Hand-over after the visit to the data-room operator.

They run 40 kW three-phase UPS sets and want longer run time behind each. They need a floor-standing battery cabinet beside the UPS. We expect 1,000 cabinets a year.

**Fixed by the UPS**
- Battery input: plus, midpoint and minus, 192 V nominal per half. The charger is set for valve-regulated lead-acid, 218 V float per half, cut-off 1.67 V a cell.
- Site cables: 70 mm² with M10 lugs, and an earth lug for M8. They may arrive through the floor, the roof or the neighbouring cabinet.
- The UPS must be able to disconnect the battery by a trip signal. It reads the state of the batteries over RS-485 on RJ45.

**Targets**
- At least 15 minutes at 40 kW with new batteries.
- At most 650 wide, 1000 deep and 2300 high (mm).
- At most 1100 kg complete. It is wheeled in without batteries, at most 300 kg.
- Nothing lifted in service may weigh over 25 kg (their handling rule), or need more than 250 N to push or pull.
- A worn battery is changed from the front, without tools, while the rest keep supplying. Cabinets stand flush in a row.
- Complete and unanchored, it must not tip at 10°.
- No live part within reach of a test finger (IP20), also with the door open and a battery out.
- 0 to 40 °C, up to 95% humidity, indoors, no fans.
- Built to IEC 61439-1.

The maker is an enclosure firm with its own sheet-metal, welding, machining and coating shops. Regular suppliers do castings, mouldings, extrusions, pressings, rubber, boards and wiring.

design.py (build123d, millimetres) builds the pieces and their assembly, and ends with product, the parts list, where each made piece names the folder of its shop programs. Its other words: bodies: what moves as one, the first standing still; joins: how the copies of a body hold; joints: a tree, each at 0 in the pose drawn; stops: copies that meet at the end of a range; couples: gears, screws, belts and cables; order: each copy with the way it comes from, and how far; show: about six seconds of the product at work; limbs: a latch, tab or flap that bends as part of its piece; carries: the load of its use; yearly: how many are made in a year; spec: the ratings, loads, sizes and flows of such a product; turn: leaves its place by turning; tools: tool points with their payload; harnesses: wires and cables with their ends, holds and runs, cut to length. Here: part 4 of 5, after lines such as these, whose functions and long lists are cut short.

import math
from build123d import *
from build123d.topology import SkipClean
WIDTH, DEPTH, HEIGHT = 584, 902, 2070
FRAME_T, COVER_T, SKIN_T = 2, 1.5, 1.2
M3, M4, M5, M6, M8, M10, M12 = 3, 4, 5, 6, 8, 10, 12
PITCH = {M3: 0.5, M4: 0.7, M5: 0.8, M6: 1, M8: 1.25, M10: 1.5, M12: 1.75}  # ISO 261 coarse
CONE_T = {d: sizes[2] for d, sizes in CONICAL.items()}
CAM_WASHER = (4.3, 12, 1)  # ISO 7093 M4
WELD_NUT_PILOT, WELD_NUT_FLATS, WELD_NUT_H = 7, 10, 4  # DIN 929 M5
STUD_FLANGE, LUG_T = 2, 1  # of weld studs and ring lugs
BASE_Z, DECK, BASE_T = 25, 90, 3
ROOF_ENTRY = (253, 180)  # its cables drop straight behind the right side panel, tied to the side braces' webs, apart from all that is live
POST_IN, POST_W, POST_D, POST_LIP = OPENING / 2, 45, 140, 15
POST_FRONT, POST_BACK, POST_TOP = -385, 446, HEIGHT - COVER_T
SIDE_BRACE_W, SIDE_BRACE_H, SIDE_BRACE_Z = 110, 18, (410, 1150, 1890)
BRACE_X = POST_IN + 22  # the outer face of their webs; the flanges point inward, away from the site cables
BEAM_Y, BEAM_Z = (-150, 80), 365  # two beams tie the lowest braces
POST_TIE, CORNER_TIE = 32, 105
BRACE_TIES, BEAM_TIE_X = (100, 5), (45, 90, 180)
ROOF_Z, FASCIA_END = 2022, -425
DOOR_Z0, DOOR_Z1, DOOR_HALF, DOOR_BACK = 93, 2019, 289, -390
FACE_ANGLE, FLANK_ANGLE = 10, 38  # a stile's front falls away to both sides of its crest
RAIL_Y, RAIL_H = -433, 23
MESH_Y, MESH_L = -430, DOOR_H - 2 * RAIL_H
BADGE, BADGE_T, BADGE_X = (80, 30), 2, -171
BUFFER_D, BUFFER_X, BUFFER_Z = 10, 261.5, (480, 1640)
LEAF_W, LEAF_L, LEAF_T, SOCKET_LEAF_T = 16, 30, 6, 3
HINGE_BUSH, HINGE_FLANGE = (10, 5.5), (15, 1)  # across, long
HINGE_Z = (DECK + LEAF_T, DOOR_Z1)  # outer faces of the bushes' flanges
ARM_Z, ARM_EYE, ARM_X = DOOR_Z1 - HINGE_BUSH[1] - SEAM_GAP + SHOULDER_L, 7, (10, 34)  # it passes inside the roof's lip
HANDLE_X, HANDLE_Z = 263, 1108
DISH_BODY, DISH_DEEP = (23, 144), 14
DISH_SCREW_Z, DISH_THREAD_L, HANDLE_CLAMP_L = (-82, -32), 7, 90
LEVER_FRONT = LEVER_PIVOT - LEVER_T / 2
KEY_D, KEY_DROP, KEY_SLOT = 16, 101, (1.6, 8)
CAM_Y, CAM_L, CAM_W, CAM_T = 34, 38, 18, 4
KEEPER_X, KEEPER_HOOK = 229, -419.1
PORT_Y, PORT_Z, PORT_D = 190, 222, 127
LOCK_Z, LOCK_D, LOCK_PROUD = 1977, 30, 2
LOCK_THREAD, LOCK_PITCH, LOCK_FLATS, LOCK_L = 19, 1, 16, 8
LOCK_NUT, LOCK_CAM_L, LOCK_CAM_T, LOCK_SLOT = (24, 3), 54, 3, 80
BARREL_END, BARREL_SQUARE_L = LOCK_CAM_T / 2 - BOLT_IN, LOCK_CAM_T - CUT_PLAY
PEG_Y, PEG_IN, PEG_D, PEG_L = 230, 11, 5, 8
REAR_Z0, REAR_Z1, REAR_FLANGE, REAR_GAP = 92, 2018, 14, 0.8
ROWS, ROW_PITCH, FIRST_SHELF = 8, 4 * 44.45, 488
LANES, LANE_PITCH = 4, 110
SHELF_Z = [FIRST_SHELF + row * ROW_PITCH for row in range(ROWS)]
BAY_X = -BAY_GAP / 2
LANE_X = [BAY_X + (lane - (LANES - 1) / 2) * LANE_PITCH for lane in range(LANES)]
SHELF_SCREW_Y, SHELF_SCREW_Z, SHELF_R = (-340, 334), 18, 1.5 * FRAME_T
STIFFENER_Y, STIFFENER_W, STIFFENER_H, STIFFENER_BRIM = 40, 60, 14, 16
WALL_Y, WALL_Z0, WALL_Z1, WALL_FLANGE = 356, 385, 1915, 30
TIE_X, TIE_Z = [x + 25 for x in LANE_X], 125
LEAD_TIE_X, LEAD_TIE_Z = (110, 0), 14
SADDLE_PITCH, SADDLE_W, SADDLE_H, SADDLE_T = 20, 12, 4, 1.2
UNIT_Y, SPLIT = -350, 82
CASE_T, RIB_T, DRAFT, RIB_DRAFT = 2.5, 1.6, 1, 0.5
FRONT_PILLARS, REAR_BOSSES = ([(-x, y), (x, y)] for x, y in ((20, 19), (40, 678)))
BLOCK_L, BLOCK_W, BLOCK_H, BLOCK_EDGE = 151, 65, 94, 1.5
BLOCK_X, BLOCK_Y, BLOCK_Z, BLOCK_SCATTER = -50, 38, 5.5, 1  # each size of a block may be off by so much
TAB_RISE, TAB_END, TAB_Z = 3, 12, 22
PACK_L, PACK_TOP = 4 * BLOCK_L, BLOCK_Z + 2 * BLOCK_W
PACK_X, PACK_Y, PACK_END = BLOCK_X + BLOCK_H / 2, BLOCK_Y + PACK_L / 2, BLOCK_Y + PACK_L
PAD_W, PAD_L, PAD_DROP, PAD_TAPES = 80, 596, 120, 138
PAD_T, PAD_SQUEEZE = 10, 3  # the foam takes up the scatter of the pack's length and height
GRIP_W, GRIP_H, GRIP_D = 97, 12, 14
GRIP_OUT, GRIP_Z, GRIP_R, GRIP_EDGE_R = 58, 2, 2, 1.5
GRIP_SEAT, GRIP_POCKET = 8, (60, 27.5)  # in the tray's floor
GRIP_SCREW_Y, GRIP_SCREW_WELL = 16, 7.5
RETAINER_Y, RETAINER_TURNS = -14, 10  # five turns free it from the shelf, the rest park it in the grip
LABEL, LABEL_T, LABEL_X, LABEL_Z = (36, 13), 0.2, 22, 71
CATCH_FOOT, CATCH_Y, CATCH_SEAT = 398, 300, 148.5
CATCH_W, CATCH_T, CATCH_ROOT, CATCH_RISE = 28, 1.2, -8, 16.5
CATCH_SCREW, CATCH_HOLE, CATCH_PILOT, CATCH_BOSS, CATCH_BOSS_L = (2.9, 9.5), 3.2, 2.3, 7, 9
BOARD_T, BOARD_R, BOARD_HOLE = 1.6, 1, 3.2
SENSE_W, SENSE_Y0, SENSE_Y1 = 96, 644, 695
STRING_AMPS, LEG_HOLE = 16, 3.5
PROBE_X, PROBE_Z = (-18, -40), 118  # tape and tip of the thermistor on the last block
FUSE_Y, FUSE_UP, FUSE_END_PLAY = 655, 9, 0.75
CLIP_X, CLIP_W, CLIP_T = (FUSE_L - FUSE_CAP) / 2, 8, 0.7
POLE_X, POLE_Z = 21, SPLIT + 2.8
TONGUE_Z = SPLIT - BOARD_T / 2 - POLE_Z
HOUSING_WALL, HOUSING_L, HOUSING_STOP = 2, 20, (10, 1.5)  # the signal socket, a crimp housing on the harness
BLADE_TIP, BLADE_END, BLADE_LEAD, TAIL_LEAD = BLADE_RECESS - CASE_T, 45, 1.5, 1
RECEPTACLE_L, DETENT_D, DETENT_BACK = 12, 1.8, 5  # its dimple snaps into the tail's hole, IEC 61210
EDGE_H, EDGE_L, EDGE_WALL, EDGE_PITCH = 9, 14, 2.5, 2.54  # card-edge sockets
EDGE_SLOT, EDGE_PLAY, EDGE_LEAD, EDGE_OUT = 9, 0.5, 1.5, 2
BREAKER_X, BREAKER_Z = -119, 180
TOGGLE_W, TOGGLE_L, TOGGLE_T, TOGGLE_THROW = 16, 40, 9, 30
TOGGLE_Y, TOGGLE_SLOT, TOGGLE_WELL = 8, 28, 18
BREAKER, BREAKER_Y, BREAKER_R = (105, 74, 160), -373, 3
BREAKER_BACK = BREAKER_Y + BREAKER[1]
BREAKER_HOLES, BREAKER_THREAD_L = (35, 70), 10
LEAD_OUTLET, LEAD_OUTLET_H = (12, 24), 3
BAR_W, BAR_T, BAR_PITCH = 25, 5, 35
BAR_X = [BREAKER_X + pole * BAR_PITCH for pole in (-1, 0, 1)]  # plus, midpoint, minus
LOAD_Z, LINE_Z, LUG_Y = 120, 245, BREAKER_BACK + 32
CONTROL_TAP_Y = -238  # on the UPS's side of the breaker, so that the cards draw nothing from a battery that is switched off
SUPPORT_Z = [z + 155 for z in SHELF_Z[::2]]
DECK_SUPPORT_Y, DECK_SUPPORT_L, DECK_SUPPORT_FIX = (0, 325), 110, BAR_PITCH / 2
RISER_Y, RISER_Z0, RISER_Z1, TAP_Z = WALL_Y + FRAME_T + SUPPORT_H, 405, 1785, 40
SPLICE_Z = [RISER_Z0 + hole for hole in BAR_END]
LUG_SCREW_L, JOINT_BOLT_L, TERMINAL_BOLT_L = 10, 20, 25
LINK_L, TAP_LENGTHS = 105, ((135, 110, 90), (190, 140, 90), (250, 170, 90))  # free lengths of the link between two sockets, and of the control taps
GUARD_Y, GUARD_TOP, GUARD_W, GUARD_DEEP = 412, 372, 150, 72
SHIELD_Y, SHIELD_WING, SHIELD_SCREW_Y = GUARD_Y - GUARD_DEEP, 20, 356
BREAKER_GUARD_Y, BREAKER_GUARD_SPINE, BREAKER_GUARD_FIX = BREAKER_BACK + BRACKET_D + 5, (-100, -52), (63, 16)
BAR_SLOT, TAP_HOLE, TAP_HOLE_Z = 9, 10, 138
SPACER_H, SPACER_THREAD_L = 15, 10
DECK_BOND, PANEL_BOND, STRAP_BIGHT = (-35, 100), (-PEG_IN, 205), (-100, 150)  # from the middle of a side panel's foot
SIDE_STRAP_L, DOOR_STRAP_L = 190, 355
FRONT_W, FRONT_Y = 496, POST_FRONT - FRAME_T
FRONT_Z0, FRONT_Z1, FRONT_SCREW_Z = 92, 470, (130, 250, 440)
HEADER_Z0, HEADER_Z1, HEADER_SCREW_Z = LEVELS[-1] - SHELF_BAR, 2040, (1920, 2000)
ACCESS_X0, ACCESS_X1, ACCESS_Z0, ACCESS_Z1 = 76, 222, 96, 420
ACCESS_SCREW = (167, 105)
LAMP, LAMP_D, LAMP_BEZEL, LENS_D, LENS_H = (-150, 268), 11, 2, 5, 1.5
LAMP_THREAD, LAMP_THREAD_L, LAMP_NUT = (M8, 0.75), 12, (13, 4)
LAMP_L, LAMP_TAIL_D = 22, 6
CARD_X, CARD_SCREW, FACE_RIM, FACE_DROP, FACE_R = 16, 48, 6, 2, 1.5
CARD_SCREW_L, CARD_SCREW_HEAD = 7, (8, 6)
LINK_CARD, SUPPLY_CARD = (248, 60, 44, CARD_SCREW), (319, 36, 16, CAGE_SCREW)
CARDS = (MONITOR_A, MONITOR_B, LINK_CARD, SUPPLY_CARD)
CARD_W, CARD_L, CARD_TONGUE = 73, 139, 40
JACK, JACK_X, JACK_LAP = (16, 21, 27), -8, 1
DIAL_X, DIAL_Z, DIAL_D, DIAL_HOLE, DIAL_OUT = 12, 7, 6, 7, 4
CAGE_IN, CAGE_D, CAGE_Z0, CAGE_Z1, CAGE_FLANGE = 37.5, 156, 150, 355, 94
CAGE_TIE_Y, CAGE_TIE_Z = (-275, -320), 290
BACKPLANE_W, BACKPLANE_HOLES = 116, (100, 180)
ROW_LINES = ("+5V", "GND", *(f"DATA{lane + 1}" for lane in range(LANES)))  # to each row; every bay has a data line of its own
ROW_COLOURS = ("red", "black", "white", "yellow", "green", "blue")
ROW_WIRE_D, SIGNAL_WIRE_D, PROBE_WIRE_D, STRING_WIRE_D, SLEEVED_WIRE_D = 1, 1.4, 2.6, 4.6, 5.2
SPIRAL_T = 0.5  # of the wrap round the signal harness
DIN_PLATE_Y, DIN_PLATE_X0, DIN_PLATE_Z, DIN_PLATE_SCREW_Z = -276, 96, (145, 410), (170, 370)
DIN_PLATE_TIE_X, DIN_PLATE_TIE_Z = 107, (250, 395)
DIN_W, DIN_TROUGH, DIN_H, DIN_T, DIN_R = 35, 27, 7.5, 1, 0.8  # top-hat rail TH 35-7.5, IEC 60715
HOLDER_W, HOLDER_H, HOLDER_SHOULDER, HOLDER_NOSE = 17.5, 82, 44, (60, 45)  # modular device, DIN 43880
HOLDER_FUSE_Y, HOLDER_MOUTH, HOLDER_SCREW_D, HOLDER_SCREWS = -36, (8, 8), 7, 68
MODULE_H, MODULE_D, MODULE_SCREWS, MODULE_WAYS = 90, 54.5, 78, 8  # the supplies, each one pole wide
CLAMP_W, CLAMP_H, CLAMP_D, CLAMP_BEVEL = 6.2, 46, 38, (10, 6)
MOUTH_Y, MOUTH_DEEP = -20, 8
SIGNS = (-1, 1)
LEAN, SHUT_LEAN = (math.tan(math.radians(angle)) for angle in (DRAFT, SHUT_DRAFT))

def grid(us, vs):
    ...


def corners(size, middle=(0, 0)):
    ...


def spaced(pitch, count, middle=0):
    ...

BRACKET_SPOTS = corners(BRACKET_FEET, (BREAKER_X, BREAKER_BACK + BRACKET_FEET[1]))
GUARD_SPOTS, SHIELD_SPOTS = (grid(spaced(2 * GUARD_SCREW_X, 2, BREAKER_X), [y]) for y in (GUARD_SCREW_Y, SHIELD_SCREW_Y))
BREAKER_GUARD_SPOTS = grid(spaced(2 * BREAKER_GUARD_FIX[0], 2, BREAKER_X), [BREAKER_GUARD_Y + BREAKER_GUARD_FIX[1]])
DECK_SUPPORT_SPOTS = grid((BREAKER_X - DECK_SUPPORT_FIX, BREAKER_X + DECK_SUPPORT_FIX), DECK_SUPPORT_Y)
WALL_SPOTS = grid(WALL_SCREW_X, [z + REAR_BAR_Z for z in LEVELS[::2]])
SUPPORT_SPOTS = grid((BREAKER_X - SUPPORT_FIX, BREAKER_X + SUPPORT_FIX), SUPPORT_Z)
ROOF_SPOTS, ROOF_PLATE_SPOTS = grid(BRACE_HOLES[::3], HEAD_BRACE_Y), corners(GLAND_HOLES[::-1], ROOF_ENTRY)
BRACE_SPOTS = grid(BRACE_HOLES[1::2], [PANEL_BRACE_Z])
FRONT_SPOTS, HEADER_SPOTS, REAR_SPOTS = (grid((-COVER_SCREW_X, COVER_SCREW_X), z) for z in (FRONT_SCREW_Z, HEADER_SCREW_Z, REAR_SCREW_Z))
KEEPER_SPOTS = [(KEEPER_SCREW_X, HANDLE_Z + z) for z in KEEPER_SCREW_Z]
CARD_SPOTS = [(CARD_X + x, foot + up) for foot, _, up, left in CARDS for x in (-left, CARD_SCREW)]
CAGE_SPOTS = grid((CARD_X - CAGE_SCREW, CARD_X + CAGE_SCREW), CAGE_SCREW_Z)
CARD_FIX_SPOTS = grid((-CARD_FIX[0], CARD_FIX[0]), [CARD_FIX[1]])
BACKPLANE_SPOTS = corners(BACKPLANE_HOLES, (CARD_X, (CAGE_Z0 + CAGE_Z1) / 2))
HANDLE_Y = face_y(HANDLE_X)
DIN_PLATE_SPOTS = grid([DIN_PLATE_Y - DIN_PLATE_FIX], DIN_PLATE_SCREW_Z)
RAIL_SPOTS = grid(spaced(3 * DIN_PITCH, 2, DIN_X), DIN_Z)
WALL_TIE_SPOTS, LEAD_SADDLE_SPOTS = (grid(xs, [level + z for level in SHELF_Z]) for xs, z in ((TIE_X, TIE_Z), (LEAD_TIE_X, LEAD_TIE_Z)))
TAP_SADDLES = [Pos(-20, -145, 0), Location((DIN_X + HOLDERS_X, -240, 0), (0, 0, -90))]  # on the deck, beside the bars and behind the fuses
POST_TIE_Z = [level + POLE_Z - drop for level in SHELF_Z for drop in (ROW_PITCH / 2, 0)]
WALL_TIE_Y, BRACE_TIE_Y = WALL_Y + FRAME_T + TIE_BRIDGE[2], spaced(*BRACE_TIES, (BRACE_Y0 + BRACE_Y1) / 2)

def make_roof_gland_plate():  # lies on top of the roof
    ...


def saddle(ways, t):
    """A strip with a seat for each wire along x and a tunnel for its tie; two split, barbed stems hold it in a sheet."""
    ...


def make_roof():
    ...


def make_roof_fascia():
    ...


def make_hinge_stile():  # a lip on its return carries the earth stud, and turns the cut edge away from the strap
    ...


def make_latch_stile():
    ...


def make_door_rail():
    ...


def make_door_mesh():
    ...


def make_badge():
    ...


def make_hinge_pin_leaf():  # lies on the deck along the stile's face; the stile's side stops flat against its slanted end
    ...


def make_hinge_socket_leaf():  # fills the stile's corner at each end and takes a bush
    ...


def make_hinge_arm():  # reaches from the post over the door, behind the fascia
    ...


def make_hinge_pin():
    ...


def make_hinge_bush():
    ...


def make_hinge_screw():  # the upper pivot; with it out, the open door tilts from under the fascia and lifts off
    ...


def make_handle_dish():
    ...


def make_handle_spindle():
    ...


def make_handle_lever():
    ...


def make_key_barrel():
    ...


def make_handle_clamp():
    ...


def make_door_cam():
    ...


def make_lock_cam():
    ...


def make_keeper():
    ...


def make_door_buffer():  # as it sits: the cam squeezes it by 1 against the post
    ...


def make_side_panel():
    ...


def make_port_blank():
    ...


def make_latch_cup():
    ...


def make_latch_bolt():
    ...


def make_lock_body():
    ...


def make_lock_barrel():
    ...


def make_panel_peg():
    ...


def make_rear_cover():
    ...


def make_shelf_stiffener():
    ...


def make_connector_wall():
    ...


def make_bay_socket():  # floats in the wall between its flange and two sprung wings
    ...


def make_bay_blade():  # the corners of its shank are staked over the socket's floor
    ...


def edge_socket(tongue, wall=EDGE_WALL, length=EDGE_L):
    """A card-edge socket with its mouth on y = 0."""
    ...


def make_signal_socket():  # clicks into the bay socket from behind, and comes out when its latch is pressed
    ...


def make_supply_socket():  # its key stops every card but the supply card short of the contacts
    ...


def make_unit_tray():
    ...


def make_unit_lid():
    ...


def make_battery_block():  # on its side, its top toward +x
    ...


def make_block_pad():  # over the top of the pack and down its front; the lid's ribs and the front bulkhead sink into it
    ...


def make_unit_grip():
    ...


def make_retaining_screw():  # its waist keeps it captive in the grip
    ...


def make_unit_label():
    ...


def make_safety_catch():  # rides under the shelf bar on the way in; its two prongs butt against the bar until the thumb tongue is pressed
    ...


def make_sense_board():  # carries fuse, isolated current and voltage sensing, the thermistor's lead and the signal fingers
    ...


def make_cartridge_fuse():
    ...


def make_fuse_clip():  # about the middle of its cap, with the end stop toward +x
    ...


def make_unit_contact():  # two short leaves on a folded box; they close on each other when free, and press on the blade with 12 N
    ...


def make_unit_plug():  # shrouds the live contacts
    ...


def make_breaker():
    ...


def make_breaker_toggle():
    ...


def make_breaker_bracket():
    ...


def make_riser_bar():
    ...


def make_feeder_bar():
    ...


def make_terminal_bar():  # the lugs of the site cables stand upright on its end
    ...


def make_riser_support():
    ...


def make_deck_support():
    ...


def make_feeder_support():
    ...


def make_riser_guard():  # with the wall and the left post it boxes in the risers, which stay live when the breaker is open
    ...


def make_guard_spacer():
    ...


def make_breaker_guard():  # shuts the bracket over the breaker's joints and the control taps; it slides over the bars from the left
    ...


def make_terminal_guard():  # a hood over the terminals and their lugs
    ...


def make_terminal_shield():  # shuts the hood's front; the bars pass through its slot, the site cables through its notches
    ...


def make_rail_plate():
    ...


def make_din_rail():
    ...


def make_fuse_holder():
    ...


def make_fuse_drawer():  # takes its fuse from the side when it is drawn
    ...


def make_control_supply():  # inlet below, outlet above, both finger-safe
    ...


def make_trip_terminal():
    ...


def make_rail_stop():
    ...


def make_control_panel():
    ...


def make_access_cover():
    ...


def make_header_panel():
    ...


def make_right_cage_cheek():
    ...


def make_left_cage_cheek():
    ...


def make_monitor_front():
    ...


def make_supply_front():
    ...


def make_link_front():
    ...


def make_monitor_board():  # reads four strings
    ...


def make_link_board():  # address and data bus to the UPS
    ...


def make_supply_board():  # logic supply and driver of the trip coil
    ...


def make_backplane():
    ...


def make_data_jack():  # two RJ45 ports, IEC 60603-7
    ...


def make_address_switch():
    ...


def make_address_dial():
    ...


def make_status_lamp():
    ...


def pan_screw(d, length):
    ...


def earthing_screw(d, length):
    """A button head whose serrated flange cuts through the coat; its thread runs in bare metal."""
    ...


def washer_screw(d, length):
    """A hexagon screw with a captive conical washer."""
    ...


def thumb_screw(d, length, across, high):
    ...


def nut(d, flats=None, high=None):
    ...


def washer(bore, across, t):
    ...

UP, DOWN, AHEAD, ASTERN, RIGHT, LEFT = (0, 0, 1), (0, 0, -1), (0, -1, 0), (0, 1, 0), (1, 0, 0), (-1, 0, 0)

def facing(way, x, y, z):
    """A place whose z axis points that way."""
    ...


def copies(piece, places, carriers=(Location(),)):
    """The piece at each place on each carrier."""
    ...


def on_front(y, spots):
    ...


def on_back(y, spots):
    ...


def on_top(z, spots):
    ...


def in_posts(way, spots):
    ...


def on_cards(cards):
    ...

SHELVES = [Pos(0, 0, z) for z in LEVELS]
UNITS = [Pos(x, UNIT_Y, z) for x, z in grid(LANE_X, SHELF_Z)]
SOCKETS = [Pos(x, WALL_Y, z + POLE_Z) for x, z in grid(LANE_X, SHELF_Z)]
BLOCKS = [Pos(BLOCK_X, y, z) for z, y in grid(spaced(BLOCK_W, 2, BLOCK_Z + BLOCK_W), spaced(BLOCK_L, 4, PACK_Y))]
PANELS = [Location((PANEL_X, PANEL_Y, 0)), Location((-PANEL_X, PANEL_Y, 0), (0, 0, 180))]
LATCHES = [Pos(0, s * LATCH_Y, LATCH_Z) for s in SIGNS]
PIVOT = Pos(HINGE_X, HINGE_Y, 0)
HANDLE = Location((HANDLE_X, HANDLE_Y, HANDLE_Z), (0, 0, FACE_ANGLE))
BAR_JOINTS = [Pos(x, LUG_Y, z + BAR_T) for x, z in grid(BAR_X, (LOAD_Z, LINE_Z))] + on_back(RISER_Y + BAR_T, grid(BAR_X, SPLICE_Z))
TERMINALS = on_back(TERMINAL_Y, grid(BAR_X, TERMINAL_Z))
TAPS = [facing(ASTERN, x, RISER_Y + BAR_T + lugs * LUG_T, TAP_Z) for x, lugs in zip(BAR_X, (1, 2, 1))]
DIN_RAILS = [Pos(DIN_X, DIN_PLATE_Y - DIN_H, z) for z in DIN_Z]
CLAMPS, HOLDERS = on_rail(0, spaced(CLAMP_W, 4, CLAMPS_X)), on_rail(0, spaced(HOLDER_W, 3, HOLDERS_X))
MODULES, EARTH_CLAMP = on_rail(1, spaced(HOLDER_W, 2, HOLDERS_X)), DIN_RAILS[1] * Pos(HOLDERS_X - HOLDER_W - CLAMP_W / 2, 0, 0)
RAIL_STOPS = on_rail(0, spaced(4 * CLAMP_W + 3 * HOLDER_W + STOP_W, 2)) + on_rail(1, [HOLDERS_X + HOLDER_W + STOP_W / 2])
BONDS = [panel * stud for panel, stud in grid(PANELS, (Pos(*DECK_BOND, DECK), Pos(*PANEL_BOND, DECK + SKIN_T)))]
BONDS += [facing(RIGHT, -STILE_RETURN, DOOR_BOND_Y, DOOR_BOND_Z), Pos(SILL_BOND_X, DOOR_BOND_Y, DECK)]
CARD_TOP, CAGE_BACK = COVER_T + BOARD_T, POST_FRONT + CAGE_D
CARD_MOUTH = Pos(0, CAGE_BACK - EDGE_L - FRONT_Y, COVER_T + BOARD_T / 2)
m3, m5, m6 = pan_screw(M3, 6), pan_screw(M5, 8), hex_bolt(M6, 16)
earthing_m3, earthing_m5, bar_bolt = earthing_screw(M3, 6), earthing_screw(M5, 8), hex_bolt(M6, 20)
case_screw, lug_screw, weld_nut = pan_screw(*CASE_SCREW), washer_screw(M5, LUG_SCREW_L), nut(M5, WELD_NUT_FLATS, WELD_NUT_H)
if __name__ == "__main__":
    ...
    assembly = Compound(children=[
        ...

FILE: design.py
        *copies(make_shelf_stiffener(), [Pos(BAY_X, STIFFENER_Y, -FRAME_T)], SHELVES),  # Shelf stiffener
        *copies(earthing_screw(M5, 6), in_posts(LEFT, grid(SHELF_SCREW_Y, [SHELF_SCREW_Z])), SHELVES),  # Shelf screw
        Location((0, WALL_Y, WALL_Z0)) * make_connector_wall(),  # Connector wall-1
        *copies(earthing_m5, on_back(WALL_Y + FRAME_T, WALL_SPOTS)),  # Wall screw
        *copies(make_bay_socket(), SOCKETS),  # Bay socket
        *copies(make_bay_blade(), [Pos(s * POLE_X, 0, 0) for s in SIGNS], SOCKETS),  # Bay blade
        *copies(make_signal_socket(), [Pos(0, -EDGE_OUT, TONGUE_Z)], SOCKETS),  # Signal socket
        *copies(saddle(2, FRAME_T), on_back(WALL_Y + FRAME_T, LEAD_SADDLE_SPOTS)),  # Lead saddle
        *copies(saddle(3, BASE_T), [Pos(0, 0, DECK)], TAP_SADDLES),  # Tap saddle

        Location((BREAKER_X, BREAKER_BACK, DECK)) * make_breaker_bracket(),  # Breaker bracket-1
        *copies(m5, on_top(DECK + FRAME_T, BRACKET_SPOTS)),  # Bracket screw
        Location((BREAKER_X, BREAKER_Y, BREAKER_Z)) * make_breaker(),  # Breaker-1
        Location((BREAKER_X, BREAKER_Y + TOGGLE_Y, BREAKER_Z), (-TOGGLE_THROW / 2, 0, 0)) * make_breaker_toggle(),  # Breaker toggle-1
        *copies(pan_screw(M5, 10), on_back(BREAKER_BACK + FRAME_T, corners(BREAKER_HOLES, (BREAKER_X, BREAKER_Z)))),  # Breaker screw
        *copies(make_riser_support(), on_back(WALL_Y + FRAME_T, grid([BREAKER_X], SUPPORT_Z))),  # Riser support
        *copies(make_deck_support(), on_top(DECK, grid([BREAKER_X], DECK_SUPPORT_Y))),  # Deck support
        *copies(m6, on_front(WALL_Y, SUPPORT_SPOTS)),  # Riser support bolt
        *copies(m6, [facing(DOWN, x, y, DECK - BASE_T) for x, y in DECK_SUPPORT_SPOTS]),  # Deck support bolt
        *copies(make_terminal_bar(), on_top(LOAD_Z, grid(BAR_X, [LUG_Y]))),  # Terminal bar
        *copies(make_feeder_bar(), on_top(LINE_Z, grid(BAR_X, [LUG_Y]))),  # Feeder bar
        *copies(make_riser_bar(), on_top(RISER_Z0, grid(BAR_X, [RISER_Y]))),  # Riser bar
        *copies(bar_bolt, on_top(LOAD_Z + BAR_T, grid(BAR_X, DECK_SUPPORT_Y))),  # Terminal bar bolt
        *copies(bar_bolt, on_back(RISER_Y + BAR_T, grid(BAR_X, SUPPORT_Z))),  # Riser bolt
        facing(DOWN, BREAKER_X, BEAM_Y[1], BEAM_Z) * make_feeder_support(),  # Feeder support-1
        *copies(m6, on_top(BEAM_Z + FRAME_T, grid(spaced(BAR_PITCH, 2, BREAKER_X), BEAM_Y[1:]))),  # Feeder support bolt
        *copies(bar_bolt, [facing(DOWN, x, BEAM_Y[1], LINE_Z) for x in BAR_X]),  # Feeder bolt
        *copies(lug_screw, on_top(LOAD_Z + BAR_T + LUG_T, grid(BAR_X, [CONTROL_TAP_Y]))),  # Control tap screw
        *copies(washer_screw(M8, JOINT_BOLT_L), BAR_JOINTS),  # Joint bolt
        *copies(nut(M8), on_front(RISER_Y - BAR_T, grid(BAR_X, SPLICE_Z))),  # Joint nut
        *copies(lug_screw, TAPS, SHELVES[:ROWS]),  # Tap screw
        *copies(make_guard_spacer(), on_back(RISER_Y, SUPPORT_SPOTS)),  # Guard spacer
        Location((BREAKER_X, RISER_Y + SPACER_H, RISER_Z0)) * make_riser_guard(),  # Riser guard-1
        *copies(pan_screw(M6, 10), on_back(RISER_Y + SPACER_H + FRAME_T, SUPPORT_SPOTS)),  # Riser guard screw
        *copies(washer_screw(M10, TERMINAL_BOLT_L), TERMINALS),  # Terminal bolt
        *copies(nut(M10), [facing(DOWN, 0, 0, -BAR_T)], TERMINALS),  # Terminal nut
        Location((BREAKER_X, GUARD_Y, DECK)) * make_terminal_guard(),  # Terminal guard-1
        Location((BREAKER_X, BREAKER_GUARD_Y, DECK)) * make_breaker_guard(),  # Breaker guard-1
        Location((BREAKER_X, SHIELD_Y, DECK)) * make_terminal_shield(),  # Terminal shield-1
        *copies(m5, on_top(DECK + FRAME_T, GUARD_SPOTS + BREAKER_GUARD_SPOTS + SHIELD_SPOTS)),  # Guard screw

        Location((POST_IN, DIN_PLATE_Y, DIN_PLATE_Z[0])) * make_rail_plate(),  # Rail plate-1
        *copies(earthing_m5, in_posts(RIGHT, DIN_PLATE_SPOTS)),  # Rail plate screw
        *copies(make_din_rail(), DIN_RAILS),  # DIN rail
        *copies(m5, on_front(DIN_PLATE_Y - DIN_T, RAIL_SPOTS)),  # Rail screw
        *copies(make_fuse_holder(), HOLDERS),  # Fuse holder
        *copies(make_fuse_drawer(), HOLDERS),  # Fuse drawer
        *copies(make_cartridge_fuse(), [facing(RIGHT, 0, HOLDER_FUSE_Y, 0)], HOLDERS),  # Control fuse
        *copies(make_control_supply(), MODULES),  # Control supply
        *copies(make_trip_terminal(), CLAMPS),  # Trip terminal
        EARTH_CLAMP * make_trip_terminal(),  # Earth terminal-1
        *copies(make_rail_stop(), RAIL_STOPS),  # Rail stop

        Location((0, POST_FRONT, FRONT_Z0)) * make_control_panel(),  # Control panel-1
        *copies(earthing_m5, on_front(FRONT_Y, FRONT_SPOTS + BRACE_SPOTS[:1])),  # Panel screw
        Location((ACCESS_X0, FRONT_Y, ACCESS_Z0)) * make_access_cover(),  # Access cover-1
        *copies(earthing_m5, on_front(FRONT_Y - COVER_T, [ACCESS_SCREW, BRACE_SPOTS[1]])),  # Access screw
        *copies(weld_nut, on_back(POST_FRONT, [ACCESS_SCREW])),  # Access nut
        *copies(make_status_lamp(), on_front(FRONT_Y, [LAMP])),  # Status lamp
        *copies(nut(LAMP_THREAD[0], *LAMP_NUT), on_back(POST_FRONT, [LAMP])),  # Lamp nut
        Location((CARD_X, POST_FRONT, CAGE_Z0)) * make_left_cage_cheek(),  # Left cage cheek-1
        Location((CARD_X, POST_FRONT, CAGE_Z0)) * make_right_cage_cheek(),  # Right cage cheek-1
        *copies(earthing_m3, on_front(FRONT_Y, CAGE_SPOTS[::2])),  # Left cage screw
        *copies(earthing_m3, on_front(FRONT_Y, CAGE_SPOTS[1::2])),  # Right cage screw
        facing(ASTERN, CARD_X, CAGE_BACK, (CAGE_Z0 + CAGE_Z1) / 2) * make_backplane(),  # Backplane-1
        *copies(m3, on_back(CAGE_BACK + BOARD_T, BACKPLANE_SPOTS)),  # Backplane screw
        *copies(edge_socket(CARD_TONGUE), [CARD_MOUTH], on_cards(CARDS[:3])),  # Card socket
        *copies(make_supply_socket(), [CARD_MOUTH], on_cards([SUPPLY_CARD])),  # Supply socket
        *copies(make_monitor_front(), on_cards(CARDS[:2])),  # Monitor front
        *copies(make_link_front(), on_cards([LINK_CARD])),  # Link front
        *copies(make_supply_front(), on_cards([SUPPLY_CARD])),  # Supply front
        *copies(make_monitor_board(), [Pos(0, 0, COVER_T)], on_cards(CARDS[:2])),  # Monitor board

        *copies(make_link_board(), [Pos(0, 0, COVER_T)], on_cards([LINK_CARD])),  # Link board
        *copies(make_supply_board(), [Pos(0, 0, COVER_T)], on_cards([SUPPLY_CARD])),  # Supply board
        *copies(pan_screw(M3, 4), on_top(CARD_TOP, CARD_FIX_SPOTS), on_cards(CARDS)),  # Board screw
        *copies(thumb_screw(M3, CARD_SCREW_L, *CARD_SCREW_HEAD), on_front(FRONT_Y - COVER_T, CARD_SPOTS)),  # Card screw
        *copies(make_data_jack(), [Pos(JACK_X, 0, CARD_TOP)], on_cards([LINK_CARD])),  # Data jack
        *copies(make_address_switch(), [Pos(DIAL_X, 0, CARD_TOP + DIAL_Z)], on_cards([LINK_CARD])),  # Address switch
        *copies(make_address_dial(), [Pos(DIAL_X, 0, CARD_TOP + DIAL_Z)], on_cards([LINK_CARD])),  # Address dial
        Location((0, POST_FRONT, HEADER_Z0)) * make_header_panel(),  # Header panel-1
        *copies(earthing_m5, on_front(FRONT_Y, HEADER_SPOTS)),  # Header screw

        Location((-HANDLE_X, HANDLE_Y, DOOR_Z0)) * make_hinge_stile(),  # Hinge stile-1
        Location((HANDLE_X, HANDLE_Y, DOOR_Z0)) * make_latch_stile(),  # Latch stile-1
        *copies(make_door_rail(), [Pos(0, RAIL_Y, z) for z in (DOOR_Z0 + RAIL_H / 2, DOOR_Z1 - RAIL_H / 2)]),  # Door rail
        facing(ASTERN, 0, MESH_Y, (DOOR_Z0 + DOOR_Z1) / 2) * make_door_mesh(),  # Door mesh-1
        Location((BADGE_X, RAIL_Y, DOOR_Z1 - BADGE[1] / 2)) * make_badge(),  # Badge-1
        PIVOT * Location((0, 0, DECK), (0, 0, -FACE_ANGLE)) * make_hinge_pin_leaf(),  # Hinge pin leaf-1
        PIVOT * Pos(0, 0, DECK - BASE_T) * make_hinge_pin(),  # Hinge pin-1
        *copies(make_hinge_socket_leaf(), [Pos(0, 0, HINGE_Z[0] + HINGE_FLANGE[1]), Pos(0, 0, HINGE_Z[1] - HINGE_FLANGE[1] - SOCKET_LEAF_T)], [PIVOT]),  # Hinge socket leaf
        *copies(make_hinge_bush(), [facing(way, 0, 0, z) for way, z in zip((UP, DOWN), HINGE_Z)], [PIVOT]),  # Hinge bush
        PIVOT * Pos(0, 0, ARM_Z) * make_hinge_arm(),  # Hinge arm-1
        PIVOT * facing(DOWN, 0, 0, ARM_Z) * make_hinge_screw(),  # Hinge screw-1
        *copies(make_door_buffer(), on_front(DOOR_BACK, grid([BUFFER_X], BUFFER_Z))),  # Door buffer
        HANDLE * make_handle_dish(),  # Handle dish-1
        HANDLE * make_handle_spindle(),  # Handle spindle-1
        HANDLE * make_handle_lever(),  # Handle lever-1
        HANDLE * Pos(0, LEVER_FRONT, -KEY_DROP) * make_key_barrel(),  # Key barrel-1
        HANDLE * make_handle_clamp(),  # Handle clamp-1
        *copies(pan_screw(M4, 8), on_back(DISH_DEEP + COVER_T, grid([0], DISH_SCREW_Z)), [HANDLE]),  # Handle screw
        HANDLE * Location((0, CAM_Y, 0), (-90, 0, 180)) * make_door_cam(),  # Door cam-1
        *copies(washer(*CAM_WASHER), on_back(CAM_Y + CAM_T, [(0, 0)]), [HANDLE]),  # Door cam washer
        *copies(pan_screw(M4, 10), on_back(CAM_Y + CAM_T + CAM_WASHER[2], [(0, 0)]), [HANDLE]),  # Door cam screw
        Location((KEEPER_X, POST_FRONT, HANDLE_Z)) * make_keeper(),  # Keeper-1
        *copies(m5, on_front(FRONT_Y, KEEPER_SPOTS)),  # Keeper screw

        *copies(make_side_panel(), [Pos(0, 0, DECK)], PANELS),  # Side panel
        *copies(make_panel_peg(), on_top(DECK, grid([-PEG_IN], (-PEG_Y, PEG_Y))), PANELS),  # Panel peg
        *copies(make_port_blank(), [facing(RIGHT, 0, s * PORT_Y, PORT_Z) for s in SIGNS], PANELS),  # Port blank
        *copies(make_latch_cup(), LATCHES, PANELS),  # Latch cup
        *copies(make_latch_bolt(), LATCHES, PANELS),  # Latch bolt
        *copies(make_lock_body(), [Pos(0, 0, LOCK_Z)], PANELS),  # Lock body
        *copies(make_lock_barrel(), [Pos(0, 0, LOCK_Z)], PANELS),  # Lock barrel
        *copies(nut(LOCK_THREAD, *LOCK_NUT), [facing(LEFT, -SKIN_T, 0, LOCK_Z)], PANELS),  # Lock nut
        *copies(make_lock_cam(), [facing(LEFT, BARREL_END, 0, LOCK_Z)], PANELS),  # Lock cam
        *copies(washer(*CAM_WASHER), [facing(LEFT, BARREL_END - LOCK_CAM_T, 0, LOCK_Z)], PANELS),  # Lock cam washer
        *copies(pan_screw(M4, 8), [facing(LEFT, BARREL_END - LOCK_CAM_T - CAM_WASHER[2], 0, LOCK_Z)], PANELS),  # Lock cam screw
        Location((0, POST_BACK, REAR_Z0)) * make_rear_cover(),  # Rear cover-1
        *copies(earthing_m5, on_back(POST_BACK + SKIN_T, REAR_SPOTS)),  # Rear screw
        Location((0, 0, HEIGHT)) * make_roof(),  # Roof-1
        Location((0, 0, ROOF_Z)) * make_roof_fascia(),  # Roof fascia-1
        Location((*ROOF_ENTRY, HEIGHT), (0, 0, 90)) * make_roof_gland_plate(),  # Roof gland plate-1
        *copies(weld_nut, on_top(POST_TOP - WELD_NUT_H, ROOF_PLATE_SPOTS)),  # Roof plate nut
        *copies(earthing_m5, on_top(HEIGHT + FRAME_T, ROOF_PLATE_SPOTS)),  # Roof plate screw
        *copies(earthing_m5, on_top(HEIGHT, ROOF_SPOTS)),  # Roof screw

        *copies(make_unit_tray(), UNITS),  # Unit tray
        *copies(make_unit_lid(), UNITS),  # Unit lid
        *copies(case_screw, on_top(SPLIT + CASE_T, FRONT_PILLARS + REAR_BOSSES), UNITS),  # Case screw
        *copies(make_battery_block(), BLOCKS, UNITS),  # Battery block
        *copies(make_block_pad(), [Pos(PACK_X, BLOCK_Y, PACK_TOP)], UNITS),  # Block pad
        *copies(make_sense_board(), [Pos(0, SENSE_Y0, SPLIT - BOARD_T)], UNITS),  # Sense board
        *copies(make_fuse_clip(), [Location((s * CLIP_X, FUSE_Y, SPLIT + FUSE_UP), (0, 0, 90 - 90 * s)) for s in SIGNS], UNITS),  # Fuse clip
        *copies(make_cartridge_fuse(), [Pos(0, FUSE_Y, SPLIT + FUSE_UP)], UNITS),  # Unit fuse
        *copies(make_unit_contact(), [Pos(s * POLE_X, SENSE_Y1, POLE_Z) for s in SIGNS], UNITS),  # Unit contact
        *copies(make_unit_plug(), [Pos(0, SENSE_Y1, POLE_Z)], UNITS),  # Unit plug
        *copies(make_unit_grip(), UNITS),  # Unit grip
        *copies(case_screw, [facing(DOWN, 0, GRIP_SCREW_Y, GRIP_SEAT - CASE_T)], UNITS),  # Grip screw
        *copies(make_retaining_screw(), [Pos(0, RETAINER_Y, GRIP_Z + GRIP_H)], UNITS),  # Retaining screw
        *copies(make_safety_catch(), [Pos(0, CATCH_FOOT, CATCH_SEAT)], UNITS),  # Safety catch
        *copies(pan_screw(*CATCH_SCREW), [Pos(0, CATCH_FOOT, CATCH_SEAT + CATCH_T)], UNITS),  # Catch screw
        *copies(make_unit_label(), [Location((LABEL_X, (SPLIT - LABEL_Z) * LEAN, LABEL_Z), (DRAFT, 0, 0))], UNITS),  # Unit label
    ])


def names(piece, count, lot=0):
    """The copies of a piece in the lot-th set of that many."""
    return [f"{piece}-{lot * count + k + 1}" for k in range(count)]


def made(material, finish, *pieces, **more):
    return {piece: {"folder": piece.lower().replace(" ", "_"), "material": material, "finish": finish, **more} for piece in pieces}


def bought(what, *pieces, **more):
    return {piece: {"bought": what, **more} for piece in pieces}


def thread(d, pitch, start, end, male=False):
    return {"male": male, "d": d, "pitch": pitch, "from": start, "to": end}


def coarse(d, start, end, male=False):
    return thread(d, PITCH[d], start, end, male)


def earthing(d, length, *pieces, **more):
    return bought(f"earthing screw M{d} x {length}, button head with a serrated, paint-cutting flange", *pieces, material="bolt steel 23MnB4",
                  threads=[coarse(d, (0, 0, 0), (0, 0, -length), True)], **more)


def with_washer(d, length, *pieces, **more):
    return bought(f"hexagon screw M{d} x {length} with captive conical washer, DIN 6900-5", *pieces, finish=ZINC, material="bolt steel 23MnB4",
                  threads=[coarse(d, (0, 0, 0), (0, 0, CONE_T[d] - length), True)], **more)


def put(what, way=None, travel=30, **more):
    return {"put": [what] if isinstance(what, str) else what, **({"from": way, "travel": travel} if way else {}), **more}


def group(name, steps, way=None, travel=30, **more):
    """Built on the bench, then fitted."""
    return [{"group": name, "steps": steps}, put("@" + name, way, travel, **more)]


def joint(name, kind, on, place, axis, span=None, **more):
    return {"name": name, "type": kind, "on": on, "moves": name, "at": tuple(place.position), "axis": axis, **({"range": span} if span else {}), **more}


def spot(place, x, y, z):
    return tuple((place * Pos(x, y, z)).position)


def end(on, by, at, out, **more):
    return {"on": on, "by": by, "at": at, "out": out, **more}


def header(ref, board="Backplane-1", **more):
    return {"board": board, "ref": ref, **more}


def tie(on, at, along):
    return {"tie": on, "at": at, "along": along}


def bundle(wires, d=SIGNAL_WIRE_D):
    """How far the middle of a bundle stands off what it is tied to."""
    return round(0.6 * d * math.sqrt(wires) + 0.2, 1)


def lead(name, net, colour, after, a, way, b, size="AWG10 flex", amps=STRING_AMPS, **holds):
    """One wire from a to b; its way lists free lengths, points and holds."""
    return {"name": name, "after": after, "ends": {"a": a, "b": b}, "holds": holds, "runs": [["a", *way, "b"]], "wires": [[net, "a.1", "b.1", f"{size} {colour}", amps]]}


def sleeved(harness):
    return {**harness, "runs": [{"via": run, "cover": "sleeve"} for run in harness["runs"]]}


SEATED = SADDLE_H + bundle(1, SLEEVED_WIRE_D)


def unit_leads(k):
    """Eight blocks in series, from the lower front one to the upper rear one; plus is the upper tab of each."""
    unit, blocks, x, after = UNITS[k], names("Battery block", 8, k), BLOCK_X + BLOCK_H + TAB_RISE, f"Block pad-{k + 1}"
    board, ys, over, probe = f"Sense board-{k + 1}", [place.position.Y for place in BLOCKS[::2]], PACK_TOP + PAD_T + 2.6, PACK_END + bundle(1, PROBE_WIRE_D)
    tabs = [end(name, "spade 6.3", spot(unit * place, BLOCK_H + TAB_RISE, BLOCK_L / 2 - TAB_END - 2, s * TAB_Z), AHEAD, row=UP)
            for name, place in zip(blocks, BLOCKS) for s in SIGNS]
    plus, minus = (header(ref, board, by="spade 6.3", out=UP, after=f"@board {k + 1}") for ref in ("J2", "J3"))

    def tape(on, at, along):
        return {"by": "tape", "on": on, "at": spot(unit, *at), "along": along}

    return [
        *(lead(f"Unit {k + 1} jumper {2 * c + 1}", f"{24 * c + 12}V", "blue", after, tabs[4 * c + 1],
               [100, spot(unit, x, y + 22, 56), spot(unit, x, y + 8, 70), spot(unit, x, y + 22, 85)], tabs[4 * c + 2]) for c, y in enumerate(ys)),
        *(lead(f"Unit {k + 1} jumper {2 * c + 2}", f"{24 * c + 24}V", "blue", after, tabs[4 * c + 3],
               [130, spot(unit, x, y + 22, 114), spot(unit, x, y + 45, 103), "side", 130, spot(unit, x, y + 150, 24)], tabs[4 * c + 4],
               side=tape(blocks[2 * c + 3], (x, y + 105, 80), (0, 1, -1))) for c, y in enumerate(ys[:-1])),
        lead(f"Unit {k + 1} plus", "B+", "red", after, tabs[-1], [140, spot(unit, x, ys[-1] + 25, 134), spot(unit, x - 6, ys[-1] + 60, over + 1)], plus),
        lead(f"Unit {k + 1} minus", "B-", "black", after, tabs[0],
             [128, "side", 140, spot(unit, x, ys[0] - 20, 134), "top 1", *(step for n in (2, 3, 4) for step in (PAD_TAPES, f"top {n}")), 130], minus,
             side=tape(blocks[1], (x, ys[0] - 40, 80), UP),
             **{f"top {n + 1}": tape(f"Block pad-{k + 1}", (34, ys[0] + 60 + n * PAD_TAPES, over), ASTERN) for n in range(4)}),
        {"name": f"Unit {k + 1} thermistor", "after": f"@board {k + 1}",
         "ends": {"a": header("J6", board, out=UP, after=board), "b": {"by": "open", "body": f"unit {k + 1}", "at": spot(unit, PROBE_X[1], probe, PROBE_Z), "out": RIGHT}},
         "holds": {"block": tape(blocks[-1], (PROBE_X[0], probe, PROBE_Z), LEFT)}, "runs": [["a", 70, "block", PROBE_X[0] - PROBE_X[1], "b"]],
         "cables": [{"kind": "2x0.14 cable with a moulded-on NTC thermistor 10k B3950", "d": PROBE_WIRE_D, "from": "a", "to": "b",
                     "cores": [["WARMTH", "1", "1", "white", 0.001], ["GND", "2", "2", "black", 0.001]]}]},
    ]


def row_leads(row):
    """Four units in series, tapped in the middle; plus is the left blade of each. No fuse lies between the risers and their four leads,
    so these are laid short-circuit-proof, IEC 61439-1 8.6.4: each alone in a sleeve, on saddles, clear of all edges."""
    shelf, name, screws = SHELVES[row], f"Row {row + 1}", names("Tap screw", 3, row)
    blades = [end(blade, "spade 9.5", spot(shelf, lane + s * POLE_X, WALL_Y + BLADE_END - RECEPTACLE_L, POLE_Z), ASTERN, row=RIGHT)
              for blade, (s, lane) in zip(names("Bay blade", 2 * LANES, row), grid(SIGNS, LANE_X))]

    def tap(pole, out):
        return end(screws[pole], "ring M5", spot(shelf, BAR_X[pole], RISER_Y + BAR_T, TAP_Z), out, row=ASTERN)

    def link(lane):
        return [LINK_L, spot(shelf, LANE_X[lane] + LANE_PITCH / 2, 413, POLE_Z + 20)]

    def seat(k, s):
        return tie(names("Lead saddle", 2, row)[k], spot(shelf, LEAD_TIE_X[k], WALL_Y + FRAME_T + SEATED, LEAD_TIE_Z + s * SADDLE_PITCH / 2), RIGHT)

    return [
        sleeved(lead(f"{name} plus", "BAT+", "red", screws[0], blades[0], [90, spot(shelf, -193, 427, 62)], tap(0, LEFT))),
        lead(f"{name} left link", "+96V", "red", screws[0], blades[1], link(0), blades[2]),
        sleeved(lead(f"{name} left midpoint", "MID", "blue", screws[0], blades[3], [133, spot(shelf, -60, 432, 84), spot(shelf, -102, 433, 80)], tap(1, UP))),
        sleeved(lead(f"{name} right midpoint", "MID", "blue", screws[0], blades[4],
                     [150, spot(shelf, 36, 424, 55), spot(shelf, 34, 384, 10), "tie", 175, spot(shelf, -40, 400, 4), spot(shelf, -66, 433, 4), spot(shelf, -102, 433, 6)],
                     tap(1, DOWN), tie=seat(1, -1))),
        lead(f"{name} right link", "-96V", "black", screws[0], blades[5], link(2), blades[6]),
        sleeved(lead(f"{name} minus", "BAT-", "black", screws[0], blades[7],
                     [140, spot(shelf, 170, 415, 50), "right", LEAD_TIE_X[0] - LEAD_TIE_X[1], "left", 118], tap(2, RIGHT), right=seat(0, 1), left=seat(1, 1))),
    ]


def signal_harness():
    """Crimped and tested on the bench. It runs from the backplane along the right side and up the rear post, with a branch to each row.
    Supply and ground go from housing to housing in double crimps, so a drawn unit breaks nothing."""
    ends, holds, runs, wires, half = {"low": header("J5"), "high": header("J6")}, {}, [], [], round(ROW_PITCH / 2)
    lines = len(ROW_LINES)
    for row, z in enumerate(SHELF_Z):
        n, plug = row + 1, ("low", "high")[row // 4]
        nets, pins = [line if line == "GND" else f"{line}_{n}" for line in ROW_LINES], [f"{plug}.{lines * (row % 4) + k + 1}" for k in range(lines)]
        for name, level in zip((f"shelf {n}", f"post {n}"), POST_TIE_Z[2 * row:]):
            holds[name] = tie("Right rear post-1", (POST_IN - bundle(lines * (ROWS - row), ROW_WIRE_D) - SPIRAL_T, POST_BACK - POST_TIE, level), UP)
        branch = [f"post {n}", 90, (212, 392, z + TIE_Z), (207, 370, z + TIE_Z)]
        for lane in reversed(range(LANES)):
            k = row * LANES + lane + 1
            bay, back = f"bay {k}", SOCKETS[k - 1] * Pos(0, HOUSING_L - EDGE_OUT, TONGUE_Z)
            ends[bay] = end(f"Bay socket-{k}", "Dupont 2x5", spot(back, 0, 0, 0), ASTERN, row=RIGHT, drawn=f"Signal socket-{k}", keyed="each branch reaches only its own bay")
            holds[f"wall {k}"] = tie("Connector wall-1", (TIE_X[lane], WALL_TIE_Y + bundle(lines, ROW_WIRE_D), z + TIE_Z), RIGHT)
            if lane:
                holds[f"fork {k}"] = {"at": spot(back, 0, 14, 22), "along": DOWN}
                branch += [f"wall {k}", 50, f"fork {k}", 105]
                runs.append([f"fork {k}", 32, bay])
            else:
                branch += [f"wall {k}", 85, spot(back, 0, 22, 18), bay]
            wires += [[nets[line], pins[line], f"{bay}.{way}", f"AWG26 {ROW_COLOURS[line]}", 0.06] for way, line in enumerate((0, 1, lane + 2), 1)]
            pins[:2] = f"{bay}.1", f"{bay}.2"
        runs += [branch, {"via": [f"post {row}", half if row else 120, f"shelf {n}", half, f"post {n}"], "cover": "spiral"}]
    off = bundle(lines * ROWS, ROW_WIRE_D) + SPIRAL_T
    holds |= {
        "post 0": tie("Right rear post-1", (POST_IN - off, POST_BACK - CORNER_TIE, SIDE_BRACE_Z[0]), ASTERN),
        **{f"brace {n}": tie("Side brace-1", (BRACE_X - FRAME_T - off, BRACE_TIE_Y[n], SIDE_BRACE_Z[0]), ASTERN) for n in (1, 2, 3, 4)},
        **{f"beam {n}": tie("Cable beam-1", (BEAM_TIE_X[n], BEAM_Y[0], BEAM_Z - off), RIGHT) for n in (1, 2)},
        "fork": {"at": (CARD_X + 10, BEAM_Y[0] - 10, 275), "along": UP},
    }
    trunk = ["post 0", 115, "brace 4", BRACE_TIES[0], "brace 3", BRACE_TIES[0], "brace 2", BRACE_TIES[0], "brace 1", 135, (234, -105, 385), (218, -130, 355),
             "beam 2", BEAM_TIE_X[2] - BEAM_TIE_X[1], "beam 1", 125, "fork"]
    runs += [{"via": trunk, "cover": "spiral"}, ["fork", 120, "low"], ["fork", 82, "high"]]
    return {"name": "Signal", "after": "Signal socket-1", "ends": ends, "holds": holds, "runs": runs, "wires": wires}


def control_harnesses():
    """Terminal bars to control fuses, these to the two supplies, their 24 V to the backplane, and this to breaker, lamp and trip terminals."""
    poles, thin = {"minus": ("-", "black"), "mid": ("_MID", "blue"), "plus": ("+", "red")}, bundle(6)

    def mouths(piece, places, z, way, label="way"):
        return {f"{label} {k + 1}": end(f"{piece}-{k + 1}", "ferrule", spot(place, 0, MOUTH_Y, z), way) for k, place in enumerate(places)}

    def pairs(label, z, way):
        return {name: {**mouth, "row": RIGHT, "pitch": MODULE_WAYS} for name, mouth in mouths("Control supply", MODULES, z, way, label).items()}

    def tap(pole, screw, x, mouth, across, lengths):
        """Laid short-circuit-proof as far as its fuse, like the risers' leads."""
        (sign, colour), (near, far) = poles[pole], (spot(place, 0, across, DECK + SEATED) for place in TAP_SADDLES)
        deck = {"by": "tape", "on": "Base-1", "at": (100, near[1], DECK + bundle(1, SLEEVED_WIRE_D)), "along": RIGHT}
        way = [lengths[0], (x, BREAKER_GUARD_Y, TAP_HOLE_Z), (x + 8, near[1] - 12, TAP_HOLE_Z), (BAR_X[2] + BAR_W, near[1], TAP_HOLE_Z - 6),
               "near", deck["at"][0] - near[0] + 1, "deck", lengths[1], "far", lengths[2]]
        lug = end(screw, "ring M5", (x, CONTROL_TAP_Y, LOAD_Z + BAR_T), ASTERN, row=UP, after=screw)
        return sleeved(lead(f"Control tap {pole}", f"OUT{sign}", colour, "Breaker guard-1", lug, way, mouth, "6 mm2 flex 600 V", 0.1,
                            near=tie("Tap saddle-1", near, RIGHT), deck=deck, far=tie("Tap saddle-2", far, AHEAD)))

    def margin(side, z, off):
        """An adhesive mount on the backplane's bare edge."""
        return {"by": "tape", "on": "Backplane-1", "at": (CARD_X + side * BACKPLANE_HOLES[0] / 2, CAGE_BACK + BOARD_T + off, z), "along": UP}

    inlets = mouths("Fuse holder", HOLDERS, -HOLDER_H / 2, DOWN).values()
    low, high = (tie("Rail plate-1", (DIN_PLATE_TIE_X, DIN_PLATE_Y - thin, z), RIGHT) for z in DIN_PLATE_TIE_Z)
    return [*map(tap, poles, names("Control tap screw", 3)[::-1], BAR_X[::-1], inlets, spaced(SADDLE_PITCH, 3), TAP_LENGTHS), {
        "name": "Fused supply", "after": "Rail stop-3",
        "ends": {**mouths("Fuse holder", HOLDERS, HOLDER_H / 2, UP), **pairs("half", -MODULE_H / 2, DOWN)},
        "runs": [[f"way {n + pin}", 42, f"half {n}"] for pin, n in grid((0, 1), (1, 2))],
        "wires": [[f"FUSED{poles[pole][0]}", f"way {n + pin}.1", f"half {n}.{pin + 1}", f"AWG18 600 V {poles[pole][1]}", 0.1]
                  for (pin, n), pole in zip(grid((0, 1), (1, 2)), ("minus", "mid", "mid", "plus"))],
    }, {
        "name": "Card supply", "after": "@controls",
        "ends": {"inlet": header("J9"), **pairs("half", MODULE_H / 2, UP), **mouths("Earth terminal", [EARTH_CLAMP], CLAMP_H / 2, UP, "earth")},
        "holds": {"plate": high, "beam": tie("Cable beam-1", (BEAM_TIE_X[0], BEAM_Y[0], BEAM_Z - thin), RIGHT)},
        "runs": [["half 1", 80, "plate"], ["half 2", 100, "plate"], ["earth 1", 80, "plate"],
                 {"via": ["plate", 180, (82, -262, 392), (80, -190, 355), "beam", 125, "inlet"], "cover": "sleeve"}],
        "wires": [*([f"RAW_{n}", f"half {n}.2", f"inlet.{n}", "AWG22 red", 0.4] for n in (1, 2)),
                  *(["GND", f"half {n}.1", f"inlet.{n + 3}", "AWG22 black", 0.4] for n in (1, 2)), ["GND>PE", "inlet.6", "earth 1.1", "AWG18 green-yellow", 0]],
    }, {
        "name": "Remote trip", "after": "@controls",
        "ends": {"plug": header("J8"), **mouths("Trip terminal", CLAMPS, CLAMP_H / 2, UP)},
        "holds": {"plate": low, "edge": margin(1, 235, thin)},
        "runs": [["plug", 80, (58, -195, 268), "edge", 130, (76, -220, 210), (86, -250, 225), (90, -277, 248), "plate"],
                 *(["plate", length, f"way {n}"] for n, length in enumerate((55, 60, 65, 70), 1))],
        "wires": [[net, f"plug.{n}", f"way {n}.1", f"AWG22 {colour}", 0.01] for n, (net, colour) in enumerate(2 * (("REMOTE+", "orange"), ("REMOTE-", "grey")), 1)],
    }, {
        "name": "Breaker and lamp", "after": "@controls",
        "ends": {"plug": header("J7"), "breaker": end("Breaker-1", "lead", (BREAKER_X + BREAKER[0] / 2 + LEAD_OUTLET_H, BREAKER_Y + BREAKER[1] / 2, BREAKER_Z), RIGHT, row=UP, pitch=4),
                 "lamp": end("Status lamp-1", "lead", (LAMP[0], FRONT_Y + LAMP_L, LAMP[1]), ASTERN, row=RIGHT, pitch=EDGE_PITCH)},
        "holds": {**{f"cage {n}": tie("Left cage cheek-1", (CARD_X - CAGE_IN - COVER_T - thin, y, CAGE_TIE_Z), ASTERN) for n, y in enumerate(CAGE_TIE_Y, 1)},
                  "panel": {"by": "tape", "on": "Control panel-1", "at": (-110, POST_FRONT + bundle(2), 320), "along": RIGHT},
                  "edge": {**margin(-1, 280, thin), "along": LEFT}},
        "runs": [{"via": ["plug", 75, (0, -195, 272), "edge", 90, (-58, -236, 283), "cage 1", CAGE_TIE_Y[0] - CAGE_TIE_Y[1], "cage 2"], "cover": "sleeve"},
                 ["cage 2", 130, "panel", 90, "lamp"], ["cage 2", 140, (-35, -345, 235), "breaker"]],
        "wires": [[net, f"plug.{n}", to, f"AWG22 {colour}", amps] for n, (net, to, colour, amps) in enumerate((
            ("+24V", "breaker.1", "red", 0.2), ("COIL", "breaker.2", "violet", 0.2), ("+24V", "breaker.3", "red", 0.02), ("AUX", "breaker.4", "brown", 0.02),
            ("AUX", "lamp.1", "brown", 0.02), ("GND", "lamp.2", "black", 0.02)), 1)],
    }]


def earth_straps():
    def lug(k, out, **more):
        return end(f"Bonding stud-{k + 1}", "ring M6", spot(BONDS[k], 0, 0, STUD_FLANGE), out, row=tuple(BONDS[k].z_axis.direction), **more)

    def loop(k):
        """It lies on the deck, and lets the panel be lifted out far enough to undo its nut."""
        return [SIDE_STRAP_L, spot(PANELS[k], *STRAP_BIGHT, DECK + STRING_WIRE_D)]

    return [lead(f"Earth {name}", "PE", "green-yellow", after, a, way, b, "6 mm2 flex", 0) for name, after, a, way, b in (
        ("right side", "@side 1", lug(0, LEFT), loop(0), lug(2, LEFT)), ("left side", "@side 2", lug(1, RIGHT), loop(1), lug(3, RIGHT)),
        ("door", "@door", lug(5, LEFT, after="Bonding nut-6"), [DOOR_STRAP_L], lug(4, DOWN)))]


def unit_body(k):
    counts = {"Unit tray": 1, "Unit lid": 1, "Case screw": 4, "Battery block": 8, "Block pad": 1, "Sense board": 1, "Fuse clip": 2, "Unit fuse": 1,
              "Unit contact": 2, "Unit plug": 1, "Unit grip": 1, "Grip screw": 1, "Safety catch": 1, "Catch screw": 1, "Unit label": 1}
    return [name for piece, count in counts.items() for name in names(piece, count, k)]


def unit_steps(k):
    n = k + 1
    board = [put(f"Sense board-{n}"), put(names("Fuse clip", 2, k) + names("Unit contact", 2, k), UP), put(f"Unit fuse-{n}", UP), put(f"Unit plug-{n}", ASTERN, 40)]
    pack = [*(put(name, UP, 80) for name in names("Battery block", 8, k)), put(f"Block pad-{n}", UP)]
    return group(f"unit {n}", [
        put(f"Unit tray-{n}"), put(f"Unit grip-{n}", DOWN, 40), put(f"Grip screw-{n}", DOWN), put(f"Unit label-{n}", AHEAD),
        *group(f"pack {n}", pack, UP, 150), *group(f"board {n}", board, UP, 80),
        put(f"Unit lid-{n}", UP, 80), put(names("Case screw", 4, k), UP, 100), put(f"Safety catch-{n}", UP), put(f"Catch screw-{n}", UP),
    ], AHEAD, 800)
